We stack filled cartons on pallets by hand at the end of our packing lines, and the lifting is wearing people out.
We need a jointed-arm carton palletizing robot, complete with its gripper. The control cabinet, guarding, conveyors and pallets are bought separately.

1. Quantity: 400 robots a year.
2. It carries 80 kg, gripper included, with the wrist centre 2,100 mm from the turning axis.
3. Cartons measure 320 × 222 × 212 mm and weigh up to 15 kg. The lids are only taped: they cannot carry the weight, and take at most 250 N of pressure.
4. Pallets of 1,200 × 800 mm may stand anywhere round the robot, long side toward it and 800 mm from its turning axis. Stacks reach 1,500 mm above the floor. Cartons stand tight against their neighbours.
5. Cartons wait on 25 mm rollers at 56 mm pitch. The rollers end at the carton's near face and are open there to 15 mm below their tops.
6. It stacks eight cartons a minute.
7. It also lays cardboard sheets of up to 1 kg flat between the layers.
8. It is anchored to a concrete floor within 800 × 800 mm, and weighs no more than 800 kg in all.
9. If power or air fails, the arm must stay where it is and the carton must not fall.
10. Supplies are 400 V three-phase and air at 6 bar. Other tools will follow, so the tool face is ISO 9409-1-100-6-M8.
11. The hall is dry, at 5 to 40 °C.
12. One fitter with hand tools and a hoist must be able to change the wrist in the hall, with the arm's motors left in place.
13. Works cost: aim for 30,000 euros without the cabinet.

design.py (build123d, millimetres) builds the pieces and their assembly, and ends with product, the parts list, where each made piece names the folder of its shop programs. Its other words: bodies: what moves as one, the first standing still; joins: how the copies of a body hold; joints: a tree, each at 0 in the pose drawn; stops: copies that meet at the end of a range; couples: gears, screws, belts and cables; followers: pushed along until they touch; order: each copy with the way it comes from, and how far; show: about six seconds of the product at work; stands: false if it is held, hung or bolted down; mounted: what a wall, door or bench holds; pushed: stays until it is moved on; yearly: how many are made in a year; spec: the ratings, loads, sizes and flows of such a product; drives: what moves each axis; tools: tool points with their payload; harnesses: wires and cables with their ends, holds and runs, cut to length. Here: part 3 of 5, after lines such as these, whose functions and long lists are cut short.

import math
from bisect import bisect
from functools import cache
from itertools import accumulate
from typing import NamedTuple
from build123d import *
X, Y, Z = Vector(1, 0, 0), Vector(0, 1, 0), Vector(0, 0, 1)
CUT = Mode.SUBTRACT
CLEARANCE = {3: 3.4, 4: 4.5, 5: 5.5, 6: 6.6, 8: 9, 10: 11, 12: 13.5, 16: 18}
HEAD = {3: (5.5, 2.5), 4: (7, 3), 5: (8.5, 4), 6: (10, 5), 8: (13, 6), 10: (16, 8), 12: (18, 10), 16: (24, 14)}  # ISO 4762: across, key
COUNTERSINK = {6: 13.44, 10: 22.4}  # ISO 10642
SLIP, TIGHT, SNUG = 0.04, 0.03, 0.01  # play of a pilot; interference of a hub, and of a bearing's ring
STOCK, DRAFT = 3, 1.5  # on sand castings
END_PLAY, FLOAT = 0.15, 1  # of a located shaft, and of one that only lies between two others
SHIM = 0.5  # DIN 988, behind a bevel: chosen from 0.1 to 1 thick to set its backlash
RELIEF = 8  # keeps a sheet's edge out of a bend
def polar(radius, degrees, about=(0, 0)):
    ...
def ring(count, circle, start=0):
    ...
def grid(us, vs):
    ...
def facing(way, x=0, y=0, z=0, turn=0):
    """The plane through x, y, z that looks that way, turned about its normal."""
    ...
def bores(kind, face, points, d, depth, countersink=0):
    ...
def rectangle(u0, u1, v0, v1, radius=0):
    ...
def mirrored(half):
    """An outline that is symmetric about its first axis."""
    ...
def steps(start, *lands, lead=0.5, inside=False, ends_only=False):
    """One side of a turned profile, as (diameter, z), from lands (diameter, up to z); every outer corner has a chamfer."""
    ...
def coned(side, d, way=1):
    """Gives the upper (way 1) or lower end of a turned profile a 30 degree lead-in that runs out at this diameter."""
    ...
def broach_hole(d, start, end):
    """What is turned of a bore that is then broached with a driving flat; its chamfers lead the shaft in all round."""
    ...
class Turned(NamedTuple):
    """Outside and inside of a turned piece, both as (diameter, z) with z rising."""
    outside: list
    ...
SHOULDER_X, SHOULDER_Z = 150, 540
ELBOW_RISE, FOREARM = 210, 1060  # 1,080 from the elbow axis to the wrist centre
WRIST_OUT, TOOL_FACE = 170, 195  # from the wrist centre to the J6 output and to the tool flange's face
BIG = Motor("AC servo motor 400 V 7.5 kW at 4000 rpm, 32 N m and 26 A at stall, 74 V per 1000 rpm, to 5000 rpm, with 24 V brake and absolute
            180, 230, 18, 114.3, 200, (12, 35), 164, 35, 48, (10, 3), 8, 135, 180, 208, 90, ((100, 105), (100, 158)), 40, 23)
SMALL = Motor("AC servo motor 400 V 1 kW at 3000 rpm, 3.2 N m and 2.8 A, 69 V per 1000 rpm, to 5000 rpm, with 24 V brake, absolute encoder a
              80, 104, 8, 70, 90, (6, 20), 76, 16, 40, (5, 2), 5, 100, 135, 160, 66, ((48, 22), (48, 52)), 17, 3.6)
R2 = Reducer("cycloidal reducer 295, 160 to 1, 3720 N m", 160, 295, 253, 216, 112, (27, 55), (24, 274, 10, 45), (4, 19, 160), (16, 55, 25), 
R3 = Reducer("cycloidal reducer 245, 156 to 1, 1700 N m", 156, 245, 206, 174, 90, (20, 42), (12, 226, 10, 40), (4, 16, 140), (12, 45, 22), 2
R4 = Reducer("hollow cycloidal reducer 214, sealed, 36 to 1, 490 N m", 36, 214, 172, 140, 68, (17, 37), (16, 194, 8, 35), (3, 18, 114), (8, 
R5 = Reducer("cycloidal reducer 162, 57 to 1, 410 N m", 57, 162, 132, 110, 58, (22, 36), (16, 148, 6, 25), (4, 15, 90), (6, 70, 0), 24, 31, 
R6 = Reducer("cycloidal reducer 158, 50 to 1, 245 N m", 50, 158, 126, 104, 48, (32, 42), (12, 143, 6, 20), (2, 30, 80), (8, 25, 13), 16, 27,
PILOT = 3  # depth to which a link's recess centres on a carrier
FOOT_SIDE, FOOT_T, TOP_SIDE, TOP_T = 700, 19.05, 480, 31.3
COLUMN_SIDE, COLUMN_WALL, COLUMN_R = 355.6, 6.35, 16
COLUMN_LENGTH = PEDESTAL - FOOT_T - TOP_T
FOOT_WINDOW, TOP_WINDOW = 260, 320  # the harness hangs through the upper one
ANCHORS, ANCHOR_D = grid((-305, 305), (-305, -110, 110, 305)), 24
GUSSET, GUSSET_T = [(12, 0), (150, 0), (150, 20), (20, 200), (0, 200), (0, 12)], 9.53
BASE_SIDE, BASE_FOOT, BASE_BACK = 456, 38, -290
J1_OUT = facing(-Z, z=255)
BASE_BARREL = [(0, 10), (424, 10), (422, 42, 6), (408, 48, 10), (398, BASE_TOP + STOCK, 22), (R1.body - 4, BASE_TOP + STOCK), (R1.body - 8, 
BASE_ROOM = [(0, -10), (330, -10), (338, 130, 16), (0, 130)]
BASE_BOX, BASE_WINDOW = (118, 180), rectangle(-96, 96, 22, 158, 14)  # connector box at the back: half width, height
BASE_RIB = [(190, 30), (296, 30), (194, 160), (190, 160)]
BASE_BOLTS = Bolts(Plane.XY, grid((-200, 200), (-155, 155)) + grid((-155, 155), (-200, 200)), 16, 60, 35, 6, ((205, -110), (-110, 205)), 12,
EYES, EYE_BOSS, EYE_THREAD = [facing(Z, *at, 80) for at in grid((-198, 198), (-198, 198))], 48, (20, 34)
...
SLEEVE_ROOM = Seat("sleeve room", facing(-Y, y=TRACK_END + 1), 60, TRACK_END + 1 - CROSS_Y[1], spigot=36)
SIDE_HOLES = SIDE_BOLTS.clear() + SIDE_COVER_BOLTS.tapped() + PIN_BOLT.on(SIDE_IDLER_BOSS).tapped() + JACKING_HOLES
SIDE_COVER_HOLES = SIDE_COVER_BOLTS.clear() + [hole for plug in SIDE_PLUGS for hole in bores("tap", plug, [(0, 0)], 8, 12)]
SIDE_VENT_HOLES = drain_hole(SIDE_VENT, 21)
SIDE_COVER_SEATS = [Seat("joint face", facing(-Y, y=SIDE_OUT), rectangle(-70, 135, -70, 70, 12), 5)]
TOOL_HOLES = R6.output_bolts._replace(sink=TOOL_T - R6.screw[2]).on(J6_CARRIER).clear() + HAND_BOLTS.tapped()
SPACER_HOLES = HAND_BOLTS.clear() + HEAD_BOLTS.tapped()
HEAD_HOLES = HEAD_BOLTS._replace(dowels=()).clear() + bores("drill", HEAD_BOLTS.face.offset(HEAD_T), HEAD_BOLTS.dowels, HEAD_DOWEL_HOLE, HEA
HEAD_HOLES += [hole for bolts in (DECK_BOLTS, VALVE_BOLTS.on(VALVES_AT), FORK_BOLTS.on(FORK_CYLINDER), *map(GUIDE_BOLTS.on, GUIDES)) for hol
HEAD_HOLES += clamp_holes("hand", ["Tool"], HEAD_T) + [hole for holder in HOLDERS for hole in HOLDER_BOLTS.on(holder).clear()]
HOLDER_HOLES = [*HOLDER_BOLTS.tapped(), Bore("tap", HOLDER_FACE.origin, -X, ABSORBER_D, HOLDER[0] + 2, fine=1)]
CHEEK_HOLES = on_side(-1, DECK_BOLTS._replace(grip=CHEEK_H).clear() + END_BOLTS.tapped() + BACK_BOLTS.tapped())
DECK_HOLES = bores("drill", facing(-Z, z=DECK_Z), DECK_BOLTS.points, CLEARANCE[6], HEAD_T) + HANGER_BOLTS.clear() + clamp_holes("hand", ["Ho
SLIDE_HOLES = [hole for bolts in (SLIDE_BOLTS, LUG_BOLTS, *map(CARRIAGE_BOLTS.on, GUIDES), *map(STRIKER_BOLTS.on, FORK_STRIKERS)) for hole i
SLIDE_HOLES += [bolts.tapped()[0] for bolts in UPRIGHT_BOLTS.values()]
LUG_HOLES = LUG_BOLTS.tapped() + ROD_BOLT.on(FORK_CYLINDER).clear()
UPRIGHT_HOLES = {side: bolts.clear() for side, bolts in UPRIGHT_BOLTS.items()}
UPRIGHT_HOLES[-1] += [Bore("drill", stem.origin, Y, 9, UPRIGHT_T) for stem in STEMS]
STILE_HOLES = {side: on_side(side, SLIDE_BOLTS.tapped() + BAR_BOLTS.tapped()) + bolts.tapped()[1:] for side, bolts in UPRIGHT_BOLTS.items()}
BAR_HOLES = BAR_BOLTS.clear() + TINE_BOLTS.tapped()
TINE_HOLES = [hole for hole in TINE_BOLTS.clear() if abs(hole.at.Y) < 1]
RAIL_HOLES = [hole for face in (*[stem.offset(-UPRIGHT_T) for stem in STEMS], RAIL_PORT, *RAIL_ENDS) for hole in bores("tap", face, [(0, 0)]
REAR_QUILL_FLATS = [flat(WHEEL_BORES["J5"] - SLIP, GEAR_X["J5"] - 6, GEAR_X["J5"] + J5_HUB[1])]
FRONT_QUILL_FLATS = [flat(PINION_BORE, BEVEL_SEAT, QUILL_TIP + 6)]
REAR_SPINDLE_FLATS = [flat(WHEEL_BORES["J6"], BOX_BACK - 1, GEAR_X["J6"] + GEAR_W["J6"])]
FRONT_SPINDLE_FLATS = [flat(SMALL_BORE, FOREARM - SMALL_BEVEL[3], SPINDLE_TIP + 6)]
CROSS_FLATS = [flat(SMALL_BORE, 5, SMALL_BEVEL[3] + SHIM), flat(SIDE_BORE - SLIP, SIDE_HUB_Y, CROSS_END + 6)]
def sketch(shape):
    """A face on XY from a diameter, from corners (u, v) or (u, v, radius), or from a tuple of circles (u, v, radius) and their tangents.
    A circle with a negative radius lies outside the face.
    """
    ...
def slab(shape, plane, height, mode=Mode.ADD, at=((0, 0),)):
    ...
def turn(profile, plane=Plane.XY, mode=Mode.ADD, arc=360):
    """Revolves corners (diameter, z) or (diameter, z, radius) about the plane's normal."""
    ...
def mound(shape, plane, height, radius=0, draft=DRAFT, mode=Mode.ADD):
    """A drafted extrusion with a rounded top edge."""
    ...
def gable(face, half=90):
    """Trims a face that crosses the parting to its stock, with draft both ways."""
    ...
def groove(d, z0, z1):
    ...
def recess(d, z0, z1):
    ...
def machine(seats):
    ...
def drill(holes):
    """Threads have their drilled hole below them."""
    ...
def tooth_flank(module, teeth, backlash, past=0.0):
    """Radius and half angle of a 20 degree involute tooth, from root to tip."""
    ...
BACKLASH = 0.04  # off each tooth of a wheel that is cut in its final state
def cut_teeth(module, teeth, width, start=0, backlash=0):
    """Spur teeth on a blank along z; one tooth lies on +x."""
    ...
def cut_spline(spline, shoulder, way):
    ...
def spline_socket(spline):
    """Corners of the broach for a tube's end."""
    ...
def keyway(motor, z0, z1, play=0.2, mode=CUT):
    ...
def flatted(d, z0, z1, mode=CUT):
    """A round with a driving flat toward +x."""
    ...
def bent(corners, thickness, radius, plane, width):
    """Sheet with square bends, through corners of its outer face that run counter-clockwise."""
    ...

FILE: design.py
def section(x, y0, y1, z0, z1, power, mid):
    """A full oval across x, widest at height mid, that leans in from there by the draft."""
    y, half, edges = (y0 + y1) / 2, (y1 - y0) / 2, []
    for high in (z1 - mid, z0 - mid):
        lean = math.tan(math.radians(DRAFT)) * abs(high)
        turns = [k * math.pi / 400 for k in range(401)]
        rise = [abs(math.sin(t)) ** (2 / power) if 0 < k < 400 else 0 for k, t in enumerate(turns)]
        fine = [Vector(x, y + (half - lean * r) * math.copysign(abs(math.cos(t)) ** (2 / power), math.cos(t)), mid + high * r) for t, r in zip(turns, rise)]
        run = [0, *accumulate((b - a).length for a, b in zip(fine, fine[1:]))]
        spots = [(bisect(run, s := run[-1] * k / 12) - 1, s) for k in range(1, 12)]
        points = [fine[0], *(fine[i] + (fine[i + 1] - fine[i]) * ((s - run[i]) / (run[i + 1] - run[i])) for i, s in spots), fine[-1]]
        ways = [Vector(0, -lean, way * high).normalized() * (run[-1] / 12) for way in (1, -1)]
        edges.append(Edge.make_spline(points, ways, parameters=list(range(13)), scale=False))
    return Wire(edges)


def even(rows, count=16):
    """Rows at even steps, on curves that pass through the given ones without overshoot."""
    spans = [math.hypot(b[0] - a[0], max(abs(v - u) for u, v in zip(a[1:5], b[1:5]))) for a, b in zip(rows, rows[1:])]
    rates = [[(v - u) / h for u, v in zip(a, b)] for a, b, h in zip(rows, rows[1:], spans)]
    slopes = [rates[0], *([2 * p * q / (p + q) if p * q > 0 else 0 for p, q in zip(a, b)] for a, b in zip(rates, rates[1:])), rates[-1]]
    for i in range(count):
        s, k = i * sum(spans) / (count - 1), 0
        while k < len(spans) - 1 and s > spans[k]:
            s, k = s - spans[k], k + 1
        t, h = s / spans[k], spans[k]
        yield [(1 + 2 * t) * (1 - t) ** 2 * a + t * (1 - t) ** 2 * h * p + t * t * (3 - 2 * t) * b + t * t * (t - 1) * h * q for a, b, p, q in zip(rows[k], rows[k + 1], slopes[k], slopes[k + 1])]


def sculpt(rows, plane=Plane.XY, wall=0):
    """Lofts through rows (x, y0, y1, z0, z1, fullness, widest line), a wall's thickness inside them."""
    inner = [(x, y0 + wall, y1 - wall, z0 + wall, z1 - wall, *rest) for x, y0, y1, z0, z1, *rest in rows]
    add(Solid.make_loft([plane * section(*row) for row in even(inner)]))


# ---------------------------------------------------------------- pedestal and base

def make_foot_plate():
    with BuildPart() as plate:
        slab(rectangle(-FOOT_SIDE / 2, FOOT_SIDE / 2, -FOOT_SIDE / 2, FOOT_SIDE / 2, 30), Plane.XY, FOOT_T)
        slab(FOOT_WINDOW, Plane.XY, FOOT_T, CUT)
        slab(ANCHOR_D, Plane.XY, FOOT_T, CUT, ANCHORS)
    return plate.part


def make_column():
    with BuildPart() as column:
        with BuildSketch():
            RectangleRounded(COLUMN_SIDE, COLUMN_SIDE, COLUMN_R)
            offset(amount=-COLUMN_WALL, mode=CUT)
        extrude(amount=COLUMN_LENGTH)
    return column.part


def make_gusset():
    with BuildPart() as gusset:
        slab(GUSSET, Plane.XY, GUSSET_T)
    return gusset.part


def make_top_plate():
    with BuildPart() as plate:
        slab(rectangle(-TOP_SIDE / 2, TOP_SIDE / 2, -TOP_SIDE / 2, TOP_SIDE / 2, 20), Plane.XY, -TOP_T)
        slab(TOP_WINDOW, Plane.XY, -TOP_T, CUT)
        drill(BASE_BOLTS.tapped())
    return plate.part


def base_form():
    """The base's outside as cast."""
    bottom, half = facing(Z, z=-STOCK), BASE_SIDE / 2
    with BuildPart() as form:
        mound(rectangle(-half, half, -half, half, 34), bottom, BASE_FOOT + STOCK, 5)
        mound(rectangle(BASE_BACK - 5.5, -150, -BASE_BOX[0], BASE_BOX[0], 8), bottom, BASE_BOX[1] + STOCK, 4, draft=1.1)
        turn(BASE_BARREL)
        mound(DOG_BLOCK[0], bottom, DOG_BLOCK[1] + STOCK, 4, draft=1.1)
        loft([Pos(0, 0, z) * sketch(rectangle(-half, half, DOG.origin.Y - 60, DOG.origin.Y - stock, 3)) for z, half, stock in DOG_GAP], ruled=True, mode=CUT)
        for eye in EYES:
            mound(EYE_BOSS, eye.offset(-50), 50 + STOCK, 2)
        for corner in (45, 135, 225, 315):
            for side in (-1, 1):
                add(Solid.extrude(Rot(0, 0, corner) * Pos(0, side * 11, 0) * Rot(90 + side * 2, 0, 0) * sketch(BASE_RIB), Vector(*polar(-side * 11, corner + 90))))
    return form.part


def base_room():
    with BuildPart() as room:
        turn(BASE_ROOM)
        mound(rectangle(-84, 84, 100, 172, 20), facing(-Z, z=BASE_ROOM[-1][1]), BASE_ROOM[-1][1] - BASE_ROOM[0][1])  # keeps the wall even behind the stop
        slab(BASE_WINDOW, PANEL.offset(12), -118)
        slab(rectangle(-96, 96, 22, 126, 14), PANEL, -170)
    return room.part

def make_base():
    with BuildPart() as base:
        add(base_form())
        add(base_room(), mode=CUT)
        machine(BASE_SEATS)
        drill(BASE_HOLES)
    return base.part


def make_connector_plate():
    with BuildPart() as plate:
        slab(PANEL_OUTLINE, PANEL, PANEL_T)
        for inlet in INLETS.values():
            slab(inlet.cutout, inlet.face, -PANEL_T, CUT)
        slab(BULKHEAD_HOLE, PANEL, PANEL_T, CUT, (AIR_INLET, TOOL_INLET))
        drill(PANEL_HOLES)
    return plate.part


def make_clamp_shelf():
    with BuildPart() as shelf:
        slab(rectangle(*SHELF_X, -SHELF_W / 2, SHELF_W / 2), SHELF, -SHELF_T)
        drill(SHELF_HOLES)
    return shelf.part


def dog_outline():
    with BuildSketch(mode=Mode.PRIVATE) as outline:
        Circle(DOG_EYE / 2)
        with Locations((DOG_TOP / 2, 0)):
            SlotOverall(DOG_TOP, DOG_W)
        fillet(outline.vertices().filter_by_position(Axis.X, DOG_W / 2, DOG_EYE / 2), 8)
    return outline.face()


def make_stop_dog():
    with BuildPart() as dog:
        extrude(dog_outline(), DOG_T, dir=Z)
        machine([DOG_BORE])
    return dog.part


def make_stop_strap():
    with BuildPart() as strap:
        slab(STRAP_OUTLINE, STRAP_BOLTS.face, STRAP_T)
        slab(DOG_BORE.shape + 0.1, STRAP_BOLTS.face, STRAP_T, CUT)
        drill(STRAP_BOLTS.clear())
    return strap.part


def make_stop_pin():
    with BuildPart() as pin:
        turn(STOP_PIN.profile)
    return pin.part


def make_encoder_board():
    """Joins the six encoders to the signal inlet, and feeds them from the backup battery."""
    with BuildPart() as board:
        Box(*BOARD_SIZE, BOARD_T, align=(Align.CENTER, Align.CENTER, Align.MIN))
        slab(3.2, Plane.XY, BOARD_T, CUT, BOARD_HOLES)
    return board.part


def make_cable_sleeve():
    with BuildPart() as sleeve:
        turn(SLEEVE.profile)
        groove(*SLEEVE_RING.groove)
        drill(SLEEVE_BOLTS.clear())
    return sleeve.part


# ---------------------------------------------------------------- turret

def arch(y, lean):
    """The ear's outline: round the shoulder axis, drafted at the back, drawn in to the table in front. It leans about its foot."""
    slope, centre, toe = math.radians(DRAFT), (0, SHOULDER_Z - TABLE_PARTING), (EAR_FOOT - SHOULDER_X, 0)
    heel = -EAR_R / math.cos(slope) - centre[1] * math.tan(slope), 0
    front = math.degrees(math.atan2(-centre[1], toe[0]) + math.acos(EAR_R / math.dist(centre, toe)))
    with BuildSketch(mode=Mode.PRIVATE) as outline:
        with BuildLine():
            crown = ThreePointArc(*[polar(EAR_R, way, centre) for way in (front, 90, 180 - DRAFT)])
            Polyline(crown @ 1, heel, toe, crown @ 0)
        make_face()
    return Pos(SHOULDER_X, y, TABLE_PARTING) * Rot(90 + lean, 0, 0) * outline.face()


def lug_section(z, inner):
    half, lean = LUG_HALF + (z - LUG_Z[0]) * math.tan(math.radians(DOG_SWING)), (TABLE_PARTING - z) * math.tan(math.radians(DRAFT))
    return rectangle(-half, half, inner + lean, LUG_Y[1] - lean, 4)


def turret_form():
    """The turret's outside as cast: table, gear case and the ear that carries J2."""
    parting = facing(Z, z=TABLE_PARTING)
    lobe = tuple((x, y, r + 3) for x, y, r in GEAR_COVER)
    with BuildPart() as rim:
        turn(TABLE_RIM, facing(Z, turn=RIM_ARC[0]), arc=RIM_ARC[1] - RIM_ARC[0] + 8)
        turn([(0, 0), (BUFFER_D + 2, 0), (BUFFER_D + 90, 30), (0, 30)], BUFFER_SEATS[0][1], CUT)
    with BuildPart() as form:
        loft([arch(EAR_IN + 1, 0), arch(EAR_OUT + 9, 1.1)], ruled=True)
        fillet([e for e in form.edges() if e.bounding_box().min.Y > EAR_OUT and e.center().Z > TABLE_PARTING + 1], EAR_ROUND)
        slab(R2.outer, J2_CASE.offset(R2.flange[1] - STOCK), 2 * STOCK)
        mound(EAR_LUG[0], facing(Z, z=670), EAR_LUG[1] + STOCK - 670, 4)
        turn(TABLE)
        turn(EAR_BLEND, facing(Z, turn=BLEND_ARC[0]), arc=BLEND_ARC[1] - BLEND_ARC[0])
        turn([(d + 1 - 2 * HEEL_R, *rest) for d, *rest in EAR_BLEND], facing(Z, *polar(HEEL_R, BLEND_ARC[1])))
        slab(TABLE_RELIEF[1], TABLE_RELIEF[0], 20, CUT)
        turn(TABLE_GROOVE, facing(Z, turn=GROOVE_ARC[0]), CUT, GROOVE_ARC[1] - GROOVE_ARC[0])
        add(rim.part)
        mound(lug_section(TABLE_PARTING, 130), parting, LUG_Z[2] - TABLE_PARTING, 3)
        for foot, inner in zip(LUG_Z, (LUG_Y[0], 130)):
            loft([Pos(0, 0, z) * sketch(lug_section(z, inner)) for z in (foot, TABLE_PARTING)], ruled=True)
        mound(70, facing(Z, *polar(154, RIM_ARC[0]), TABLE_PARTING), 75, 12, draft=5)
        mound(lobe, parting, COVER_SEAT + STOCK - TABLE_PARTING)
        mound(tuple((x, -y, r) for x, y, r in lobe), facing(-Z, z=TABLE_PARTING), 26, 10)
        mound(tuple((x, -y, r - 2) for x, y, r in GEAR_ROOM), facing(-Z, z=HUMP_TOP + 1), HUMP_TOP + 1 - TABLE_PARTING, 4, mode=CUT)
        mound(rectangle(-72, 44, -186, -150, 8), facing(Z, z=310), TURRET_PAD_Z - 310, 3)
        mound(rectangle(-66, 0, 166, 200, 8), parting, TURRET_PAD_Z - TABLE_PARTING, 3)
    return form.part


def turret_room():
    with BuildPart() as room:
        slab(EAR_POCKET, facing(-Y, y=EAR_OUT - 15), EAR_OUT - 15 - EAR_IN)
        slab(198, facing(Z, z=TABLE_PARTING), 60, CUT)
        slab(EAR_WEB, facing(Z, z=TABLE_PARTING), SHOULDER_Z - TABLE_PARTING, CUT)
        turn([(0, 40), (R2.body - 6, 40), (R2.body - 6, R2.length, 6), (54, R2.length), (54, 165), (0, 165)], J2_CASE)
        turn([(0, 240), (159, 240), (157, GEAR_CEILING - 2, 4), (80, GEAR_CEILING - 2), (78, GEAR_CEILING + 7, 3), (0, GEAR_CEILING + 7)])
    return room.part


def make_turret():
    with BuildPart() as turret:
        add(turret_form())
        add(turret_room(), mode=CUT)
        machine(TURRET_SEATS)
        drill(TURRET_HOLES)
    return turret.part


def make_centre_gear():
    with BuildPart() as gear:
        turn(CENTRE_GEAR.profile)
        drill(CENTRE_BOLTS.clear())
        cut_teeth(J1_MODULE, CENTRE_TEETH, J1_GEAR_W)
    return gear.part


def make_idler_gear():
    with BuildPart() as gear:
        turn(IDLER.profile)
        cut_teeth(J1_MODULE, IDLER_TEETH, J1_GEAR_W)
    return gear.part


def make_j1_pinion():
    with BuildPart() as gear:
        turn(J1_PINION.profile)
        recess(*J1_KEY_RELIEF)
        keyway(BIG, J1_KEY_RELIEF[2], J1_PINION_TOP)
        drill(J1_PINION_HOLES)
        cut_teeth(J1_MODULE, J1_PINION_TEETH, J1_GEAR_W)
    return gear.part


def make_gear_cover():
    with BuildPart() as cover:
        slab(GEAR_COVER, COVER_BOLTS.face, COVER_T)
        machine(COVER_SEATS)
        drill(COVER_HOLES)
    return cover.part


def make_motor_stool():
    with BuildPart() as stool:
        slab(STOOL_OUTLINE, facing(Z, z=-4), STOOL_H + 4)
        machine(STOOL_SEATS)
        drill(STOOL_HOLES + STOOL_PLUG_HOLES)
    return stool.part


def make_cable_funnel():
    with BuildPart() as funnel:
        slab(HOOD_OUTLINE, HOOD_FOOT, -HOOD_WALL - FUNNEL_NECK)
        machine(FUNNEL_SEATS)
        fillet(funnel.faces().sort_by(Axis.Z)[-1].inner_wires()[0].edges(), FUNNEL_FLARE)
        machine(RIB_SLOTS)
        drill(FUNNEL_HOLES)
    return funnel.part


def make_cable_hood():
    with BuildPart() as hood:
        slab(HOOD_OUTLINE, HOOD_FOOT, GROMMET[2] + HOOD_WALL)
        machine(HOOD_SEATS)
        drill(HOOD_HOLES)
    return hood.part


def make_fan_duct():
    """Holds the fan in front of the shoulder motor; two feet are folded in from its top and bottom."""
    front, back, (y0, y1) = SHOULDER_X + DUCT_FRONT, SHOULDER_X + DUCT_BACK, DUCT_Y
    low, high, start = SHOULDER_Z - DUCT_HALF, SHOULDER_Z + DUCT_HALF, y0 + RELIEF
    with BuildPart() as duct:
        bent([(back, low), (front, low), (front, high), (back, high)], DUCT_T, DUCT_R, facing(-Y, y=y1), y1 - start)
        bent([(start, high), (y0, high), (y0, SHOULDER_Z + DUCT_FOOT[1])], DUCT_T, DUCT_R, facing(X, back), DUCT_FOOT[0] - DUCT_BACK)
        bent([(y0, SHOULDER_Z - DUCT_FOOT[1]), (y0, low), (start, low)], DUCT_T, DUCT_R, facing(X, back), DUCT_FOOT[0] - DUCT_BACK)
        slab(rectangle(DUCT_LIP, start, low + RELIEF, high - RELIEF), facing(X, front), -DUCT_T)
        slab(FAN_OPENING, FAN, DUCT_T, CUT)
        drill(FAN_BOLTS.on(FAN).clear() + DUCT_BOLTS.clear())
    return duct.part


# ---------------------------------------------------------------- lower arm

def lower_arm_form():
    with BuildPart() as form:
        for z, d, right, left, *_ in ARM_HUBS:
            turn([(0, right - 14), (d - 4, right - 1, 12), (d, left + 7), (0, left + 7)], facing(Y, z=z, turn=90))
            gable(facing(Y, 0, left, z, 90), d / 2 + 2)
        sculpt(ARM_ROWS, ARM_PLANE)
        mound(STOP_PAD[1], STOP_PAD[0], STOP_PAD[2], 3)
        for z in ARM_PAD_Z:
            pads = [facing(-Y, 0, y, z) * sketch(mirrored([(a, b - 2, 8), (0, b), (-a, b - 2, 8)])) for y, a, b in ((-104, 62, 33), (ARM_PAD_Y - 4, 55, 25))]
            add(Solid.make_loft([pad.outer_wire() for pad in pads], True))
            gable(facing(-Y, 0, ARM_PAD_Y, z, 90), 60)
        for z, y in ARM_BOSSES:
            turn([(0, -18), (44, -18), (26, 0, 2), (0, 0)], facing(Y, 0, y, z))
        for _, seat in BUFFER_SEATS[1:]:
            out = X * math.copysign(1, seat.origin.X)
            add(Solid.make_cone(BUFFER_D / 2 + 6, BUFFER_D / 2, 66, facing(out, 72 * out.X, seat.origin.Y, seat.origin.Z)).split(seat, Keep.BOTTOM))
    return form.part


def lower_arm_room():
    with BuildPart() as room:
        sculpt(ARM_ROWS, ARM_PLANE, ARM_WALL)
        for z, d, right, left, unit, out in ARM_HUBS:
            hub, web = facing(Y, z=z, turn=90), out.origin.Y - unit.screw[2] - 2
            turn([(0, web), (d + 8, web, 10), (d + 8, 100), (0, 100)], hub, CUT)
            turn([(0, right - 20), (HATCH, right - 20), (HATCH, right + 20, 3), (d - 36, right + 20, 5), (d - 36, web + 0.5, 10), (0, web + 0.5)], hub)
            turn([(0, out.origin.Y - 7), (90, out.origin.Y - 7, 6), (110, out.origin.Y + 5, 3), (unit.outer, out.origin.Y + 5, 5), (unit.outer, left + 20), (0, left + 20)], hub)
    return room.part


def make_lower_arm():
    with BuildPart() as arm:
        add(lower_arm_form())
        add(lower_arm_room(), mode=CUT)
        machine(ARM_SEATS + RING_SEATS)
        drill(ARM_HOLES)
    return arm.part


def pressure_ring(r):
    with BuildPart() as plate:
        turn(rectangle(r.groups[2] - RING_W, r.groups[2] + RING_W, -r.washer, 0))
        drill(r.output_bolts._replace(grip=r.washer).clear())
    return plate.part


def make_j2_pressure_ring():
    return pressure_ring(R2)


def make_j3_pressure_ring():
    return pressure_ring(R3)


def make_hatch_cover():
    with BuildPart() as cover:
        slab(HATCH_COVER, Plane.XY, HATCH_T)
        drill(HATCH_BOLTS.clear())
    return cover.part


# ---------------------------------------------------------------- elbow

def elbow_housing_form():
    with BuildPart() as form:
        turn(ELBOW_DRUM, facing(Y, turn=180))
        gable(facing(-Y, y=ELBOW_IN, turn=90), 130)
        gable(facing(Y, y=ELBOW_OUT, turn=90), 130)
        mound(30, NIPPLES[2][1].offset(-6), 6 + STOCK)
        sculpt(CHIN_ROWS)
        mound(CHIN_HAUNCH, facing(X, BOX_BACK + 1), 72, 4, draft=4)
        mound(BOX_OUTLINE, facing(X, BOX_BACK - STOCK), BOX_FRONT - BOX_BACK + STOCK, 22)
        turn(SNOUT, facing(X, z=ELBOW_RISE))
        for step, high in BOX_STEPS:
            mound(step, facing(X, BOX_FRONT - 6), high + 6, 3, draft=5)
        mound(STRIKER, facing(X, 121), 76, 3)
        mound(MOTOR_LUG, facing(X), 56, 4)
        mound([(y, -z, r) for y, z, r in MOTOR_LUG[::-1]], facing(-X), 10, 4)
        mound(rectangle(-117, -95, ELBOW_RISE - 32, ELBOW_RISE + 32, 6), facing(X, 121), 70, 3, draft=1.1)
    return form.part


def elbow_housing_room():
    with BuildPart() as room:
        mound(BOX_ROOM, facing(X, BOX_BACK - 10), BOX_FRONT - BOX_WALL - BOX_BACK + 10, 8)
        turn([(0, 131), (188, 131, 10), (188, 190, 8), (R4.body - 6, 202, 6), (R4.body - 6, 240), (0, 240)], facing(X, z=ELBOW_RISE))
        turn(*CHIN_CORE)
        turn(ELBOW_WELL, facing(Y))
        for boss in (J4_IDLER_BOSS, J4_PINION_BOSS):
            mound(36, boss.offset(-8), 8 + STOCK - 1, 2, draft=5, mode=CUT)
    return room.part


def make_elbow_housing():
    with BuildPart() as housing:
        add(elbow_housing_form())
        add(elbow_housing_room(), mode=CUT)
        machine([*ELBOW_SEATS, ELBOW_SILL, *ELBOW_BOSS_SEATS, PINION_SEAT])
        drill(ELBOW_HOLES)
    return housing.part


def make_motor_plate():
    with BuildPart() as plate:
        slab(PLATE_OUTLINE, facing(X, PLATE_BACK), PLATE_T)
        machine(PLATE_SEATS)
        drill(PLATE_HOLES)
    return plate.part


def guard_outline(top):
    (y0, y1), (f0, f1), z0 = GUARD_Y, GUARD_FOLD, GUARD_Z[0]
    return [(f0, top), (y0, top - f0 + y0), (y0, z0 + f0 - y0), (f0, z0), (f1, z0), (y1, z0 + y1 - f1), (y1, top - y1 + f1), (f1, top)]


def make_motor_guard():
    """Shields the three wrist encoders; its roof is folded forward."""
    back, top, (y0, y1) = GUARD.origin.X - GUARD_T, GUARD_Z[1], GUARD_FOLD
    with BuildPart() as guard:
        slab(guard_outline(top - RELIEF), facing(X, back), GUARD_T)
        bent([(back + RELIEF, top), (back, top), (back, top - RELIEF)], GUARD_T, GUARD_R, facing(-Y, y=y1), y1 - y0)
        slab(GUARD_ROOF, facing(Z, back, 0, top), -GUARD_T)
        drill(GUARD_BOLTS.clear())
    return guard.part


def make_guard_post():
    with BuildPart() as post:
        turn(POST.profile)
        drill(POST_HOLES)
    return post.part


def wheel(j, holes=()):
    with BuildPart() as gear:
        turn(WHEELS[j].profile)
        if j in WHEEL_BORES:
            flatted(WHEEL_BORES[j], 0, WHEELS[j].outside[-1][1])
        drill(holes)
        cut_teeth(MODULE, WHEEL_TEETH[j], GEAR_W[j], backlash=BACKLASH if j in WHEEL_BORES else 0)
    return gear.part


def make_j4_wheel():
    return wheel("J4", WHEEL_BOLTS.clear())


def make_j5_wheel():
    return wheel("J5", J5_WHEEL_HOLES)


def make_j6_wheel():
    return wheel("J6")


def pinion(j):
    with BuildPart() as gear:
        turn(PINIONS[j].profile)
        recess(*KEY_RELIEFS[j])
        keyway(SMALL, HUB_X - GEAR_X[j], KEY_RELIEFS[j][1])
        cut_teeth(MODULE, PINION_TEETH[j], GEAR_W[j])
    return gear.part


def make_j4_pinion():
    return pinion("J4")


def make_j5_pinion():
    return pinion("J5")


def make_j6_pinion():
    return pinion("J6")


def idler(teeth):
    with BuildPart() as gear:
        turn(idler_blank(teeth).profile)
        cut_teeth(MODULE, teeth, IDLER_W)
    return gear.part


def make_j4_idler():
    return idler(J4_IDLER_TEETH)

def make_idler_pin():
    with BuildPart() as pin:
        turn(IDLER_PIN.profile)
        drill(PIN_BOLT.clear())
    return pin.part


# ---------------------------------------------------------------- forearm

def forearm_form():
    with BuildPart() as form:
        turn(FORE_SKIN, facing(X))
        gable(J4_OUT.offset(PILOT))
        gable(ADAPTER_AT)
        mound(FORE_PAD[1], FORE_PAD[0], FORE_PAD[2], 3, draft=4)
        turn([(0, -22), (72, -22), (58, 1.5, 2), (0, 2.5)], CLAMPS["Tool"][4][1])
        for boss in FORE_BOSSES:
            turn([(0, -10), (26, -10), (16, 0, 2), (0, 0)], boss)
    return form.part


def forearm_room():
    with BuildPart() as room:
        turn(FORE_ROOM, facing(X))
    return room.part


def make_forearm():
    with BuildPart() as forearm:
        add(forearm_form())
        add(forearm_room(), mode=CUT)
        machine(FORE_SEATS)
        drill(FORE_HOLES)
    return forearm.part


def make_wrist_adapter():
    with BuildPart() as adapter:
        turn(ADAPTER.profile)
        drill(ADAPTER_HOLES)
    return adapter.part


def coupling_mouths(shoulders):
    return shoulders[0] + FLOAT / 2, shoulders[1] - FLOAT / 2


def tube_ends(spline, shoulders):
    start, end = coupling_mouths(shoulders)
    return start + spline.inside, end - spline.inside


def coupling_blank(spline):
    (d, bore), length = spline.coupling, spline.inside + TUBE_SOCKET
    return Turned(steps(0, (d, length), lead=0.3), coned(steps(0, (bore, spline.inside), (spline.tube[0] + 2 * SLIP, length), lead=0.3, inside=True), spline.cones[1], -1))


def coupling(spline):
    with BuildPart() as sleeve:
        turn(coupling_blank(spline).profile)
        slab(spline_socket(spline), Plane.XY, spline.inside, CUT)
    return sleeve.part


def make_j5_coupling():
    return coupling(J5_SPLINE)


def make_j6_coupling():
    return coupling(J6_SPLINE)


def drive_tube(spline, shoulders):
    d, wall = spline.tube
    with BuildPart() as tube:
        turn(rectangle(d - 2 * wall, d, *tube_ends(spline, shoulders)))
    return tube.part


def make_shaft_tube():
    return drive_tube(J5_SPLINE, J5_SHOULDERS)


def make_centre_shaft():
    return drive_tube(J6_SPLINE, J6_SHOULDERS)


def splined_shaft(blank, flats, spline, shoulder, way, clip_groove=()):
    with BuildPart() as shaft:
        turn(blank.profile)
        if clip_groove:
            groove(*clip_groove)
        machine(flats)
        cut_spline(spline, shoulder, way)
    return shaft.part


def make_rear_quill():
    return splined_shaft(REAR_QUILL, REAR_QUILL_FLATS, J5_SPLINE, J5_SHOULDERS[0], 1, REAR_GROOVE)


def make_front_quill():
    return splined_shaft(FRONT_QUILL, FRONT_QUILL_FLATS, J5_SPLINE, J5_SHOULDERS[1], -1, FRONT_GROOVE)


def make_rear_spindle():
    return splined_shaft(REAR_SPINDLE, REAR_SPINDLE_FLATS, J6_SPLINE, J6_SHOULDERS[0], 1)


def make_front_spindle():
    return splined_shaft(FRONT_SPINDLE, FRONT_SPINDLE_FLATS, J6_SPLINE, J6_SHOULDERS[1], -1, SPINDLE_GROOVE)


# ---------------------------------------------------------------- wrist

def wrist_housing_form():
    with BuildPart() as form:
        turn(WRIST_BARREL, facing(Y))
        gable(facing(-Y, y=J5_OUT.origin.Y - PILOT))
        sculpt(NECK_ROWS)
        turn(NECK_FLANGE, facing(X))
        gable(facing(-X, NECK_X))
        turn([(0, 20), (NOSE_D + 4, 20), (NOSE_D, NOSE_X + 8, 2), (0, NOSE_X + 9)], facing(X))
    return form.part


def wrist_housing_room():
    with BuildPart() as room:
        turn(WRIST_ROOM, facing(X))
        slab(62, facing(-Y), 80)
    return room.part


def make_wrist_housing():
    with BuildPart() as housing:
        add(wrist_housing_form())
        add(wrist_housing_room(), mode=CUT)
        machine([*WRIST_SEATS, NECK_LAND])
        drill(WRIST_HOLES + WRIST_JIG_HOLES)
    return housing.part


def make_seal_sleeve():
    with BuildPart() as sleeve:
        turn(SEAL_SLEEVE.profile)
    return sleeve.part


def make_nose_cap():
    with BuildPart() as cap:
        turn(NOSE_CAP.profile)
        drill(NOSE_CAP_HOLES)
    return cap.part


def make_cross_shaft():
    with BuildPart() as shaft:
        turn(CROSS_SHAFT.profile)
        machine(CROSS_FLATS)
        drill(SIDE_GEAR_BOLT.tapped())
    return shaft.part


def make_side_gear():
    with BuildPart() as gear:
        turn(SIDE_GEAR.profile)
        flatted(SIDE_BORE, SIDE_HUB_Y - SIDE_GEAR_Y, IDLER_W)
        cut_teeth(MODULE, SIDE_TEETH, IDLER_W)
    return gear.part


def make_side_idler():
    return idler(SIDE_IDLER_TEETH)


def tilting_body_form():
    with BuildPart() as form:
        slab(BRIDGE, facing(Y, y=-70), 76 + SIDE_IN)
        gable(facing(Y, BRIDGE[2][0], SIDE_IN))
        gable(facing(-Y, BRIDGE[2][0], -63))
        turn(TILT_CONE, facing(X))
        gable(facing(X, TILT_FACE))
        turn(DRUM, facing(Y, turn=180))
        gable(DRUM_CAP_AT, 100)
    return form.part


def tilting_body_room():
    with BuildPart() as room:
        turn([(0, -140), (R5.outer - 4, -140), (R5.outer - 4, -67, 4), (R5.body - 10, -67), (R5.body - 10, -20), (0, -20)], facing(Y))
        turn([(0, 76), (32, 76, 8), (35, 150), (0, 150)], facing(X, y=5))
    return room.part


def make_tilting_body():
    with BuildPart() as body:
        add(tilting_body_form())
        add(tilting_body_room(), mode=CUT)
        machine(TILT_SEATS)
        drill(TILT_HOLES + TILT_JIG_HOLES)
    return body.part


def make_drum_cap():
    with BuildPart() as cap:
        turn(DRUM_CAP.profile)
        drill(DRUM_CAP_HOLES)
    return cap.part


def make_side_plate():
    with BuildPart() as plate:
        slab(SIDE_OUTLINE, SIDE_BOLTS.face, SIDE_OUT - SIDE_IN)
        machine([*SIDE_SEATS, SLEEVE_ROOM])
        drill(SIDE_HOLES)
    return plate.part


def side_cover_form():
    with BuildPart() as form:
        mound(SIDE_OUTLINE, facing(Y, y=SIDE_OUT - 2), SIDE_COVER_OUT - SIDE_OUT + 2, 9, draft=3)
    return form.part


def side_cover_room():
    mouth = facing(Y, y=SIDE_OUT - 2)
    with BuildPart() as room:
        mound(SIDE_ROOM, mouth, SIDE_ROOM_DEPTH + 2, 3, draft=2)
        mound(SIDE_ROOM, mouth.reverse(), 20, draft=5)
        for plug in SIDE_PLUGS:
            mound(((0, 0, 8.5), (14, 0, 8.5)), plug.reverse(), 9, 2, draft=5, mode=CUT)
    return room.part


def make_side_cover():
    with BuildPart() as cover:
        add(side_cover_form())
        add(side_cover_room(), mode=CUT)
        machine(SIDE_COVER_SEATS)
        drill(SIDE_COVER_HOLES + SIDE_VENT_HOLES)
    return cover.part


def make_tool_flange():
    with BuildPart() as flange:
        turn(TOOL_FLANGE.profile)
        drill(TOOL_HOLES + ZERO_HOLES["hand"])
    return flange.part


# ---------------------------------------------------------------- gripper

def make_gripper_adapter():
    with BuildPart() as adapter:
        turn(SPACER.profile)
        drill(SPACER_HOLES)
    return adapter.part


def make_head_plate():
    with BuildPart() as plate:
        slab(HEAD_OUTLINE, facing(Z, z=HEAD_Z), HEAD_T)
        for window in HEAD_WINDOWS:
            slab(window, facing(Z, z=HEAD_Z), HEAD_T, CUT)
        drill(HEAD_HOLES)
    return plate.part


def cheek_section():
    """About its middle; the grooves look toward -y."""
    (width, depth, apart), face = CHEEK_GROOVE, -CHEEK_T / 2
    return mirrored([(-face, CHEEK_H / 2), (face, CHEEK_H / 2), (face, apart + width / 2), (face + depth, apart + width / 8), (face + depth, apart - width / 8), (face, apart - width / 2)])


def make_cheek():
    with BuildPart() as cheek:
        slab(cheek_section(), facing(X, CHEEK_X[0], -CHEEK_Y, CHEEK_Z), CHEEK_X[1] - CHEEK_X[0])
        drill(CHEEK_HOLES)
    return cheek.part


def make_end_plate():
    half = CHEEK_H / 2 - 0.4
    with BuildPart() as plate:
        slab(rectangle(-HAND_HALF, HAND_HALF, -half, half), END_FACE, END_T)
        slab(9, END_FACE, END_T, CUT, END_WINDOWS)
        drill(END_BOLTS.clear())
    return plate.part


def make_lower_plate():
    underside = facing(Z, z=DECK_Z)
    with BuildPart() as plate:
        slab(rectangle(HEAD_LEFT, HEAD_RIGHT, -HAND_HALF, HAND_HALF), underside, HEAD_T)
        slab(DRIVER_HOLE, underside, HEAD_T, CUT, HEAD_BOLTS.points[:2])
        slab(PORT[0] + 2, underside, HEAD_T, CUT, [(GUIDE_X[0] + FORK_PORTS[0][0], 0)])
        drill(DECK_HOLES)
    return plate.part


def make_fork_slide():
    with BuildPart() as plate:
        slab(SLIDE_OUTLINE, SLIDE_BOLTS.face, SLIDE_T)
        drill(SLIDE_HOLES)
    return plate.part


def make_rod_lug():
    with BuildPart() as lug:
        slab(rectangle(LUG_X, LUG_X + LUG_SIDE, -LUG_SIDE, LUG_SIDE), facing(Z, z=SLIDE_TOP), LUG_SIDE)
        drill(LUG_HOLES)
    return lug.part


def make_absorber_holder():
    length, side = HOLDER
    with BuildPart() as holder:
        Box(length, side, side, align=(Align.CENTER, Align.CENTER, Align.MAX))
        drill(HOLDER_HOLES)
    return holder.part


def make_fork_striker():
    with BuildPart() as striker:
        Box(*FORK_STRIKER, align=(Align.CENTER, Align.CENTER, Align.MIN))
        drill(STRIKER_BOLTS.tapped())
    return striker.part


def stile(side):
    with BuildPart() as bar:
        slab(rectangle(STILE_X, STILE_X + STILE[0], side * (STILE_Y - STILE[1]), side * STILE_Y), facing(Z, z=STILE_Z[0]), STILE_Z[1] - STILE_Z[0])
        drill(STILE_HOLES[side])
    return bar.part


def make_front_stile():
    return stile(-1)


def make_rear_stile():
    return stile(1)


def upright_section(side):
    x, y, leg, t = UPRIGHT_X, side * HAND_HALF, UPRIGHT_LEG, UPRIGHT_T
    return [(x, y), (x + leg, y), (x + leg, y - side * t), (x + t, y - side * t), (x + t, y - side * leg), (x, y - side * leg)]


def upright(side):
    with BuildPart() as angle:
        slab(upright_section(side), facing(Z, z=UPRIGHT_Z[0]), UPRIGHT_TOPS[side] - UPRIGHT_Z[0])
        drill(UPRIGHT_HOLES[side])
    return angle.part


def make_front_upright():
    return upright(-1)


def make_rear_upright():
    return upright(1)


def make_back_plate():
    with BuildPart() as plate:
        slab(BACK_OUTLINE, BACK_FACE, BACK_T)
        for window in (BACK_GAP, *BACK_WINDOWS):
            slab(window, BACK_FACE, BACK_T, CUT)
        drill(BACK_BOLTS.clear())
    return plate.part


def make_fork_bar():
    with BuildPart() as bar:
        slab(rectangle(UPRIGHT_X, UPRIGHT_X + BAR_W, -HAND_HALF, HAND_HALF), facing(Z, z=BAR_Z), BAR_H)
        drill(BAR_HOLES)
    return bar.part


def make_tine():
    with BuildPart() as tine:
        slab(rectangle(*TINE_X, -TINE_W / 2, TINE_W / 2), facing(Z, z=BAR_Z), -TINE_T)
        slab([(0, 0), (0, TINE_NOSE - TINE_T), (TINE_BEVEL, 0)], facing(-Y, TINE_X[0], TINE_W / 2, BAR_Z), TINE_W, CUT)
        drill(TINE_HOLES)
    return tine.part


def make_clamp_shoe():
    front, rear = SHOE_X
    with BuildPart() as shoe:
        bent([(front, SHOE_Z + SHOE_LIP), (front, SHOE_Z), (rear, SHOE_Z)], SHOE_T, SHOE_R, facing(-Y, y=SHOE_HALF), 2 * SHOE_HALF)
        slab(DRIVER_HOLE, facing(Z, z=SHOE_Z), SHOE_T, CUT, HEAD_BOLTS.points[:2])
        drill(SHOE_BOLTS.clear())
    return shoe.part


def make_rod_guard():
    floor = SHOE_Z + SHOE_T
    with BuildPart() as guard:
        bent([(FLAG_Y[0], floor + FLAG_H), (FLAG_Y[0], floor), (FLAG_Y[1], floor)], SHOE_T, SHOE_R, facing(X, FLAG_X[0]), FLAG_X[1] - FLAG_X[0])
        drill(SHOE_BOLTS.clear())
    return guard.part


def make_clamp_pad():
    with BuildPart() as pad:
        slab(PAD_OUTLINE, Plane.XY, PAD_T)
    return pad.part


def make_cup_stem():
    with BuildPart() as stem:
        turn(STEM.profile)
        drill(STEM_HOLES)
    return stem.part


def make_vacuum_rail():
    with BuildPart() as rail:
        with BuildSketch(facing(Z, CUP_X, RAIL_Y, RAIL_Z[0])):
            Rectangle(RAIL_SIDE, RAIL_SIDE)
            Circle(RAIL_BORE / 2, mode=CUT)
        extrude(amount=RAIL_Z[1] - RAIL_Z[0])
        drill(RAIL_HOLES)
    return rail.part


# ---------------------------------------------------------------- bought: servo motors

def motor_outline(m, less=0):
    half = m.body / 2 - less
    corner = (m.circle - HEAD[m.screw[0]][0] - 4) / math.sqrt(2) - m.body / 2 - less / 2
    return mirrored([(half, corner, 4), (corner, half, 4), (-corner, half, 4), (-half, corner, 4)])


def motor_bearings(m):
    return m.flange / 4, m.stator - m.flange


def socket_box(m, k, z0, z1):
    out, along = m.sockets[k]
    slab(rectangle(m.body / 2 - 4, out - 5, -m.body / 5, m.body / 5, 2), facing(Z, z=z0), z1 - z0)
    slab(12 if k else m.plug, facing(X, out - 5, 0, along), 5)


def make_motor_stator(m):
    half, bore = m.side / 2, 0.5 * m.body
    with BuildPart() as stator:
        slab(rectangle(-half, half, -half, half), Plane.XY, m.flange)
        slab(m.corners, Plane.XY, m.flange, Mode.INTERSECT)
        slab(m.pilot - SLIP, Plane.XY, -3)
        slab(motor_outline(m, 2), facing(Z, z=m.flange), m.stator - m.flange)
        slab(motor_outline(m), facing(Z, z=1.6 * m.flange), m.stator - 2.2 * m.flange)
        for way in () if m is SMALL else (90, 180, 270):  # cooling ribs
            slab(mirrored([(-4, 2.5), (0, 4.5)]), facing(Z, z=m.flange, turn=way), m.stator - m.flange, CUT, grid((m.body / 2,), range(-32, 33, 16)))
        for k in range(2):
            if m.sockets[k][1] < m.stator:
                socket_box(m, k, m.sockets[k][1] - m.side / 7, m.sockets[k][1] + m.side / 7)
        turn(rectangle(0, bore + 1, 1.4 * m.flange, m.stator - 1.4 * m.flange), mode=CUT)
        slab(m.shaft + 4, facing(Z, z=-3), m.stator + 3, CUT)
        for z in motor_bearings(m):
            slab(2 * m.shaft, facing(Z, z=z), 0.75 * m.flange, CUT)
        if m is SMALL:
            slab(OIL_SEAL[1], facing(Z, z=-3), OIL_SEAL[2], CUT)
        drill(m.bolts.clear())
    return stator.part


def rotor_holes(m):
    return bores("tap", facing(-Z, z=-m.reach), [(0, 0)], m.end_screw, 18)


def make_motor_rotor(m):
    """Shaft with its key, the magnets, and the discs of brake and encoder."""
    front, rear = motor_bearings(m)
    with BuildPart() as rotor:
        turn(Turned(steps(-m.reach, (m.shaft - 0.01, front + 0.75 * m.flange), (m.shaft + 3, 1.6 * m.flange), (0.5 * m.body, m.stator - 1.6 * m.flange), (m.shaft + 3, rear),
                          (m.shaft - 0.01, m.stator + 8), (0.6 * m.body, m.stator + 14), (10, m.brake + 8), (0.55 * m.cap, m.brake + 10), lead=0.4)).profile)
        keyway(m, 8 - m.reach, -0.4 * m.reach - 4, 0, Mode.ADD)
        drill(rotor_holes(m))
    return rotor.part


def make_motor_bearing(m):
    with BuildPart() as bearing:
        turn(rectangle(m.shaft + 0.02, 2 * m.shaft, 0, 0.75 * m.flange))
    return bearing.part


def make_motor_brake(m):
    with BuildPart() as brake:
        mound(motor_outline(m), facing(Z, z=m.stator), m.brake - m.stator, 2.5, draft=0.5)
        if m.sockets[1][1] > m.stator:
            socket_box(m, 1, m.sockets[1][1] - 14, m.sockets[1][1] + 14)
        turn([(0, m.stator), (m.shaft + 4, m.stator), (m.shaft + 4, m.stator + 7.7), (0.6 * m.body + 3, m.stator + 7.7), (0.6 * m.body + 3, m.stator + 14.3), (14, m.stator + 14.3), (14, m.brake), (0, m.brake)], mode=CUT)
    return brake.part


def make_motor_encoder(m):
    with BuildPart() as encoder:
        turn([(m.cap, m.brake), (m.cap - 4, m.length, 7), (0, m.length), (0, m.brake + 11), (m.cap - 12, m.brake + 11), (m.cap - 10, m.brake)])
        for way in () if m is SMALL else range(45, 360, 90):  # lugs, and the heads of their screws
            slab(((m.cap / 2 + 2, 0, 6.5), (m.cap / 2 + 7, 0, 6)), facing(Z, z=m.brake, turn=way), 6)
            slab(HEAD[5][0], head := facing(Z, *polar(m.cap / 2 + 7, way), m.brake + 11), -5)
            slab(hexagon(HEAD[5][1]), head, -3, CUT)
    return encoder.part

# ---------------------------------------------------------------- bought: cycloidal reducers, their teeth

CRANKS, LOBES, THROW = (60, 180, 300), 24, 0.8


def bearing_rows(r):
    return (r.levels[0] + r.levels[1]) / 2, (r.levels[3] + r.length) / 2


def raceway(r, z, play=0.0):
    size = 0.025 * r.output + play
    return [(r.output - 2 * size, z), (r.output, z - size), (r.output + 2 * size, z), (r.output, z + size)]


def posts(r, play=0.0):
    """The carrier's three posts, which pass through the discs."""
    (count, step, circle), size = r.groups, 0.7 * r.screw[0] + 1 + play
    half = step * (count - 1) / 2
    radius = circle / 4 * (1 + 1 / math.cos(math.radians(half)))
    return [((*polar(radius, group - half), size), (*polar(radius, group + half), size)) for group in (0, 120, 240)]


def make_reducer_case(r):
    _, low, _, high = r.levels
    with BuildPart() as case:
        turn(steps(PILOT + 2, (r.body - SLIP, r.flange[0]), (r.outer, r.flange[1]), (r.body - SLIP, r.length), lead=1) + [(r.output + 1, r.length), (r.output + 1, PILOT + 2)])
        slab(r.output + 14, facing(Z, z=low), high - low, CUT)
        slab(4, facing(Z, z=low), high - low, at=ring(LOBES + 1, r.output + 14.6))
        for z in bearing_rows(r):
            turn(raceway(r, z), mode=CUT)
        groove(*r.o_ring.groove)
        drill(r.case_bolts.tapped() if r.wall else r.case_bolts.clear())
    return case.part


def carrier_holes(r):
    return r.output_bolts.tapped() if r.screw[2] else r.output_bolts.clear()


def make_reducer_carrier(r, rear_bore=0):
    planets, low, _, high = r.levels
    cranks = [polar(r.cranks, a) for a in CRANKS]
    with BuildPart() as carrier:
        turn(Turned(steps(0, (r.output - SLIP, low))).profile)
        for post in posts(r):
            slab(post, facing(Z, z=low), high - low)
        slab(r.output - SLIP, facing(Z, z=high), r.length - high)
        for z in bearing_rows(r):
            turn(raceway(r, z, 0.03), mode=CUT)
        slab(r.sun + (1 if rear_bore else SLIP), Plane.XY, r.length, CUT)
        if rear_bore:
            slab(rear_bore, facing(Z, z=high), r.length, CUT)
        slab(2 * r.cranks - r.sun + 3, Plane.XY, planets, CUT, cranks)
        slab(0.1 * r.output, Plane.XY, r.length - 4, CUT, cranks)
        drill(carrier_holes(r))
    return carrier.part


def make_reducer_bearing(r):
    with BuildPart() as row:
        turn(raceway(r, 0))
    return row.part


def make_reducer_disc(r):
    _, low, middle, _ = r.levels
    rim = [polar(r.output / 2 + 3.3 + (k % 2) * (1 if k % 4 == 1 else -1) * THROW, 90 * k / LOBES) for k in range(4 * LOBES + 1)]
    with BuildPart() as disc:
        extrude(Face(Wire([Edge.make_three_point_arc(*rim[k:k + 3]) for k in range(0, 4 * LOBES, 2)])), middle - low - 1.2, dir=Z)
        slab(r.sun + 10, Plane.XY, r.length, CUT)
        slab(0.1 * r.output + 2 * THROW + 2, Plane.XY, r.length, CUT, [polar(r.cranks, a) for a in CRANKS])
        for window in posts(r, THROW + 0.4):
            slab(window, Plane.XY, r.length, CUT)
    return disc.part


def make_reducer_crank(r):
    """Crankshaft with its planet gear and two eccentrics half a turn apart."""
    planets, low, middle, high = r.levels
    with BuildPart() as crank:
        slab(0.1 * r.output, facing(Z, z=2), r.length - 6)
        slab(2 * r.cranks - r.sun - 0.6, facing(Z, z=2), planets - 2)
        for z, side in ((low, 1), (middle, -1)):
            slab(0.1 * r.output + 2 * THROW + 2, facing(Z, side * THROW, 0, z + 0.1), middle - low - 1.2)
    return crank.part


def make_input_gear(r, motor_z):
    """Sits on a large motor's shaft; the lip seal runs on its hub."""
    end = motor_z - BIG.reach
    with BuildPart() as gear:
        turn(Turned(steps(3, (r.sun, end - 10), (MOTOR_SEAL[0], motor_z - 6)), steps(3, (15, end - 20), (9, end), (BIG.shaft, motor_z - 6), inside=True)).profile)
        keyway(BIG, end + 4, motor_z)
    return gear.part


def input_collar(r):
    return (r.sun - SLIP, r.levels[1] + 0.03), (r.sun + 6, r.levels[3] - 0.03)


J1_INPUT_HOLES = CENTRE_BOLTS.on(facing(-Z, z=J1_OUT.origin.Z - J1_GEAR_Z)).tapped()
J4_INPUT_HOLES = WHEEL_BOLTS.on(facing(-Z, z=FORE_ROOT - GEAR_X["J4"])).tapped()


def make_hollow_input(r, bore, holes):
    start, end = min(4, holes[0].at.Z), max(r.length, holes[0].at.Z)
    with BuildPart() as shaft:
        turn(Turned(steps(start, *input_collar(r), (r.sun - SLIP, end)), steps(start, (bore, end), inside=True)).profile)
        drill(holes)
    return shaft.part


def make_j5_input():
    shoulder = J5_OUT.origin.Y + BIG_BEVEL[3] + SHIM
    with BuildPart() as shaft:
        turn(Turned(steps(shoulder, *input_collar(R5), (R5.sun - SLIP, R5.length))).profile)
        flatted(BEVEL_WHEEL_BORE + TIGHT, shoulder - 14, shoulder, Mode.ADD)
    return shaft.part


def make_j6_input():
    shoulder = WRIST_OUT - IDLE_X - SMALL_BEVEL[3] - SHIM
    with BuildPart() as shaft:
        turn(Turned(steps(2, *input_collar(R6), (R6.sun - SLIP, shoulder))).profile)
        flatted(SMALL_BORE + TIGHT, shoulder, shoulder + 12, Mode.ADD)
    return shaft.part


# ---------------------------------------------------------------- bought: bevels, bearings, seals

def make_bevel(size, bore, hub):
    """Straight mitre gear with its apex at the origin and a tooth on +x."""
    module, teeth, face, back = size
    cone, lean = module * teeth / math.sqrt(2), math.sqrt(0.5)
    toe = 1 - face / cone
    flank = [(r * math.cos(math.radians(a)) - cone, r * math.sin(math.radians(a))) for r, a in tooth_flank(module, teeth / lean, BACKLASH)]
    flank[0] = (flank[0][0] - 0.5, flank[0][1])
    heel = [Vector((cone + up) * lean, side * across, (cone - up) * lean) for side in (1, -1) for up, across in flank[::side]]
    root_d, root_z = 2 * (cone - 1.25 * module) * lean, (cone + 1.25 * module) * lean
    tooth = Solid.make_loft([Wire.make_polygon([p * f for p in heel]) for f in (toe + 0.004, 0.996)], True)
    with BuildPart() as bevel:
        turn([(0, root_z * toe + 1.2), (root_d * toe - 2.4, root_z * toe + 1.2), (root_d * toe, root_z * toe), (root_d, root_z), (root_d - 3 * module, root_z + 1.5 * module),
              (hub, root_z + 1.5 * module), (hub, back), (0, back)])
        add([tooth.rotate(Axis.Z, 360 * k / teeth) for k in range(teeth)], clean=False)
        flatted(bore, 0, back)
        turn([(0, back), *broach_hole(bore, 0, back)[:1:-1]], mode=CUT)
    return bevel.part


def ball_track(size, play):
    bore, outside, width = size
    land = bore + 0.4 * (outside - bore) + play
    return [(land, 0), (land, 0.3 * width), (land - 0.2 * width, 0.5 * width), (land, 0.7 * width), (land, width)]


def make_inner_ring(size):
    with BuildPart() as inner:
        turn(ball_track(size, 0) + [(size[0], size[2]), (size[0], 0)])
    return inner.part


def make_outer_ring(size):
    with BuildPart() as outer:
        turn(ball_track(size, 0.06) + steps(0, (size[1], size[2]), lead=0.3)[::-1])
    return outer.part


def make_needle_bearing(size):
    bore, outside, width = size
    with BuildPart() as cup:
        turn(Turned(steps(0, (outside, width), lead=0.4), steps(0, (bore + SLIP, width), lead=0.3, inside=True)).profile)
    return cup.part


def make_lip_seal(size):
    """Its open side, on z = 0, faces the grease."""
    bore, outside, width = size
    wall = min(2, (outside - bore) / 8)
    with BuildPart() as seal:
        turn([(outside, 0), (outside, width), (bore + 1.5 * wall, width), (bore, 0.3 * width), (bore + 1.5 * wall, 0.1 * width), (bore + 3.5 * wall, 0.1 * width),
              (bore + 3.5 * wall, width - wall), (outside - 2 * wall, width - wall), (outside - 2 * wall, 0)])
    return seal.part


def make_o_ring(size):
    with BuildPart() as seal:
        Torus((size.bore + size.cord) / 2, size.cord / 2)
    return seal.part


def make_washer(size):
    bore, outside, thickness = size
    with BuildPart() as washer:
        turn(rectangle(bore, outside, 0, thickness))
    return washer.part


def make_wave_washer():
    """Three waves, at their working height."""
    bore, outside, thickness = WAVE_WASHER
    rise = (WAVE_HIGH - thickness) / 2
    rims = [Edge.make_spline([(*polar(d / 2, a), rise + polar(rise, 3 * a)[0]) for a in range(0, 360, 10)], periodic=True) for d in (bore, outside)]
    with BuildPart() as washer:
        extrude(Face.make_surface_from_curves(*rims), thickness, dir=Z)
    return washer.part


def make_circlip(size):
    _, floor, thickness, back, lug = size
    with BuildPart() as clip:
        slab(floor + 1.6 * back, Plane.XY, thickness, at=[(0, 0.2 * back)])
        slab(rectangle(-1.2 * lug, 1.2 * lug, -floor, 0), Plane.XY, thickness)
        slab(floor + 2 * lug, Plane.XY, thickness, Mode.INTERSECT)
        slab(floor, Plane.XY, thickness, CUT)
        slab(rectangle(-0.4 * lug, 0.4 * lug, -floor, 0), Plane.XY, thickness, CUT)
        slab(0.4 * lug, Plane.XY, thickness, CUT, grid((-0.8 * lug, 0.8 * lug), (-(floor + 0.8 * lug) / 2,)))
    return clip.part


# ---------------------------------------------------------------- bought: fasteners and fittings

def hexagon(flats):
    return ring(6, flats / math.cos(math.pi / 6))


@cache
def make_screw(d, length):
    """ISO 4762 socket screw."""
    across, key = HEAD[d]
    with BuildPart() as screw:
        turn([(0, -length), (d, -length), (d, 0), (across, 0), (across, 0.9 * d), (0.88 * across, d), (0, d)])
        slab(hexagon(key), facing(Z, z=0.45 * d), d, CUT)
    return screw.part


def make_flush_screw(d, length):
    """ISO 10642 countersunk socket screw."""
    across = COUNTERSINK[d]
    with BuildPart() as screw:
        turn([(0, -length), (d, -length), (d, (d - across) / 2), (across, 0), (0, 0)])
        slab(hexagon(d / 2 + 1), Plane.XY, -0.4 * d, CUT)
    return screw.part


def make_dowel(d):
    with BuildPart() as dowel:
        turn(Turned(steps(0, (d, 2 * d))).profile)
    return dowel.part


def make_standoff():
    with BuildPart() as standoff:
        slab(hexagon(5.5), Plane.XY, STANDOFF)
        slab(3, Plane.XY, -PANEL_T)
        slab(3, facing(Z, z=STANDOFF), -7, CUT)
    return standoff.part


def make_grease_nipple():
    with BuildPart() as nipple:
        slab(hexagon(7), Plane.XY, 3)
        turn([(0, -5), (6, -5), (6, 3), (4.5, 6), (6.5, 8, 1), (4, 10.5), (0, 10.5)])
    return nipple.part


def make_cable_clamp(bore):
    """Two halves that its screws draw onto the bundle; drawn as one block"""
    length, width, height = CLAMP_BLOCK
    with BuildPart() as clamp:
        slab(rectangle(-length / 2, length / 2, -width / 2, width / 2, 4), Plane.XY, height)
        turn(Turned(steps(-length / 2, (bore, length / 2), lead=2, inside=True)).profile, facing(X, z=height / 2), CUT)
        drill(CLAMP_BOLTS.clear())
    return clamp.part


def make_inlet(inlet):
    """Its lever, shown open, locks the hood of one of the controller's cables."""
    half = inlet.length / 2
    with BuildPart() as housing:
        slab(rectangle(-half - 5, half + 5, -21.5, 21.5, 4), Plane.XY, inlet.bolts.grip)
        slab(rectangle(5 - half, half - 5, -21.5, 21.5, 4), Plane.XY, 28)
        slab(rectangle(9.5 - half, half - 9.5, -17, 17, 2), Plane.XY, -10)
        slab(inlet.cutout, facing(Z, z=14), 14, CUT)
        for d in {d for *_, d in inlet.pins}:
            slab(d, facing(Z, z=14), 9, at=[pin[:2] for pin in inlet.pins if pin[2] == d])
        for side in (-1, 1):
            slab(((0, 14, 6), (-27, 36, 4)), facing(X, side * (half - 5)), side * 1.2)
        slab(6, facing(X, 5 - half, -27, 36), inlet.length - 10)
        drill(inlet.bolts.clear())
    return housing.part


def make_sleeve_bush():
    bore = SLEEVE_BORE - 6
    with BuildPart() as bush:
        turn([(bore, -12), (SLEEVE_BORE - 1, -12), (SLEEVE_BORE, -11), (SLEEVE_BORE, 0), (SLEEVE_D - 1, 0), (SLEEVE_D - 1, 7, 2), (bore, 7, 5)])
    return bush.part


def make_grommet(bore):
    """Slit on one side, so that it goes round a finished harness; drawn shut"""
    length, width, height = GROMMET
    with BuildPart() as grommet:
        Box(length, width, height, align=(Align.CENTER, Align.CENTER, Align.MIN))
        slab(GROMMET_RIB[0], Plane.XY, -GROMMET_RIB[1])
        turn(Turned(steps(-length / 2, (bore, length / 2), lead=1, inside=True)).profile, facing(X, z=height / 2), CUT)
    return grommet.part


def make_buffer(height):
    with BuildPart() as buffer:
        turn([(0, -BUFFER_STUD[1]), (BUFFER_STUD[0], -BUFFER_STUD[1]), (BUFFER_STUD[0], 0), (BUFFER_D, 0), (BUFFER_D - 2, height, 4), (0, height)])
    return buffer.part


def make_stop_pad():
    with BuildPart() as pad:
        Box(*DOG_PAD, align=(Align.MIN, Align.CENTER, Align.MIN))
        chamfer(pad.edges().filter_by(Axis.X), 1)
    return pad.part


def make_bulkhead(bore):
    with BuildPart() as fitting:
        slab(hexagon(19), Plane.XY, 5)
        turn([(bore, -12), (16, -12), (16, 0), (14, 5), (14, 18), (bore, 18)])
    return fitting.part


def make_lock_nut(d=16, flats=19, height=5):
    with BuildPart() as nut:
        slab(hexagon(flats), Plane.XY, -height)
        slab(d, Plane.XY, -height, CUT)
    return nut.part


def make_battery():
    """Box with a sliding lid; its leads leave through a nozzle underneath."""
    with BuildPart() as battery:
        slab(rectangle(-30, 30, -30, 30, 4), Plane.XY, BATTERY_BOLTS.grip)
        slab(rectangle(-29, 29, -17, 17, 2), Plane.XY, 19)
        slab(rectangle(-28, 28, -16, 16, 2), Plane.XY, 21)
        slab(NOZZLE_D, Plane.XY, -PANEL_T - 4, at=[BATTERY_NOZZLE])
        drill(BATTERY_BOLTS._replace(face=Plane.XY).clear())
    return battery.part


def make_fan():
    """Axial fan; its mounting face lies on z = 0."""
    half = FAN_SIDE / 2
    blade = Rot(40, 0, 0) * Solid.make_box(38, 34, 1.5, Plane((20, -17, 0)))
    with BuildPart() as fan:
        slab(rectangle(-half, half, -half, half, 6), Plane.XY, -FAN_T)
        slab(FAN_OPENING, Plane.XY, -FAN_T, CUT)
        slab(52, facing(Z, z=-3), 3 - FAN_T)
        add([Pos(0, 0, -FAN_T / 2) * Rot(0, 0, 360 * k / 7) * blade for k in range(7)])
        drill(FAN_HOLES)
    return fan.part


def make_fan_guard():
    wire, corner = FAN_BOLTS.grip - DUCT_T, math.hypot(*FAN_BOLTS.points[0])
    with BuildPart() as guard:
        for way in (45, 135):
            slab(rectangle(-corner, corner, -1.6, 1.6), facing(Z, turn=way), wire)
        for d in range(22, 119, 16):
            turn(rectangle(d - wire, d + wire, 0, wire))
        slab(9, Plane.XY, wire, at=FAN_BOLTS.points)
        slab(CLEARANCE[4], Plane.XY, wire, CUT, FAN_BOLTS.points)
    return guard.part


# ---------------------------------------------------------------- bought: pneumatics, and the carton

RODS, PISTON = [(-39, 0), (0, 0), (39, 0)], (6, 20)
CYLINDER_THREADS = HANGER_BOLTS._replace(face=facing(-Z)).tapped()
YOKE_THREADS = bores("tap", facing(Z, z=YOKE_FACE), YOKE_HOLES, 6, YOKE_T)
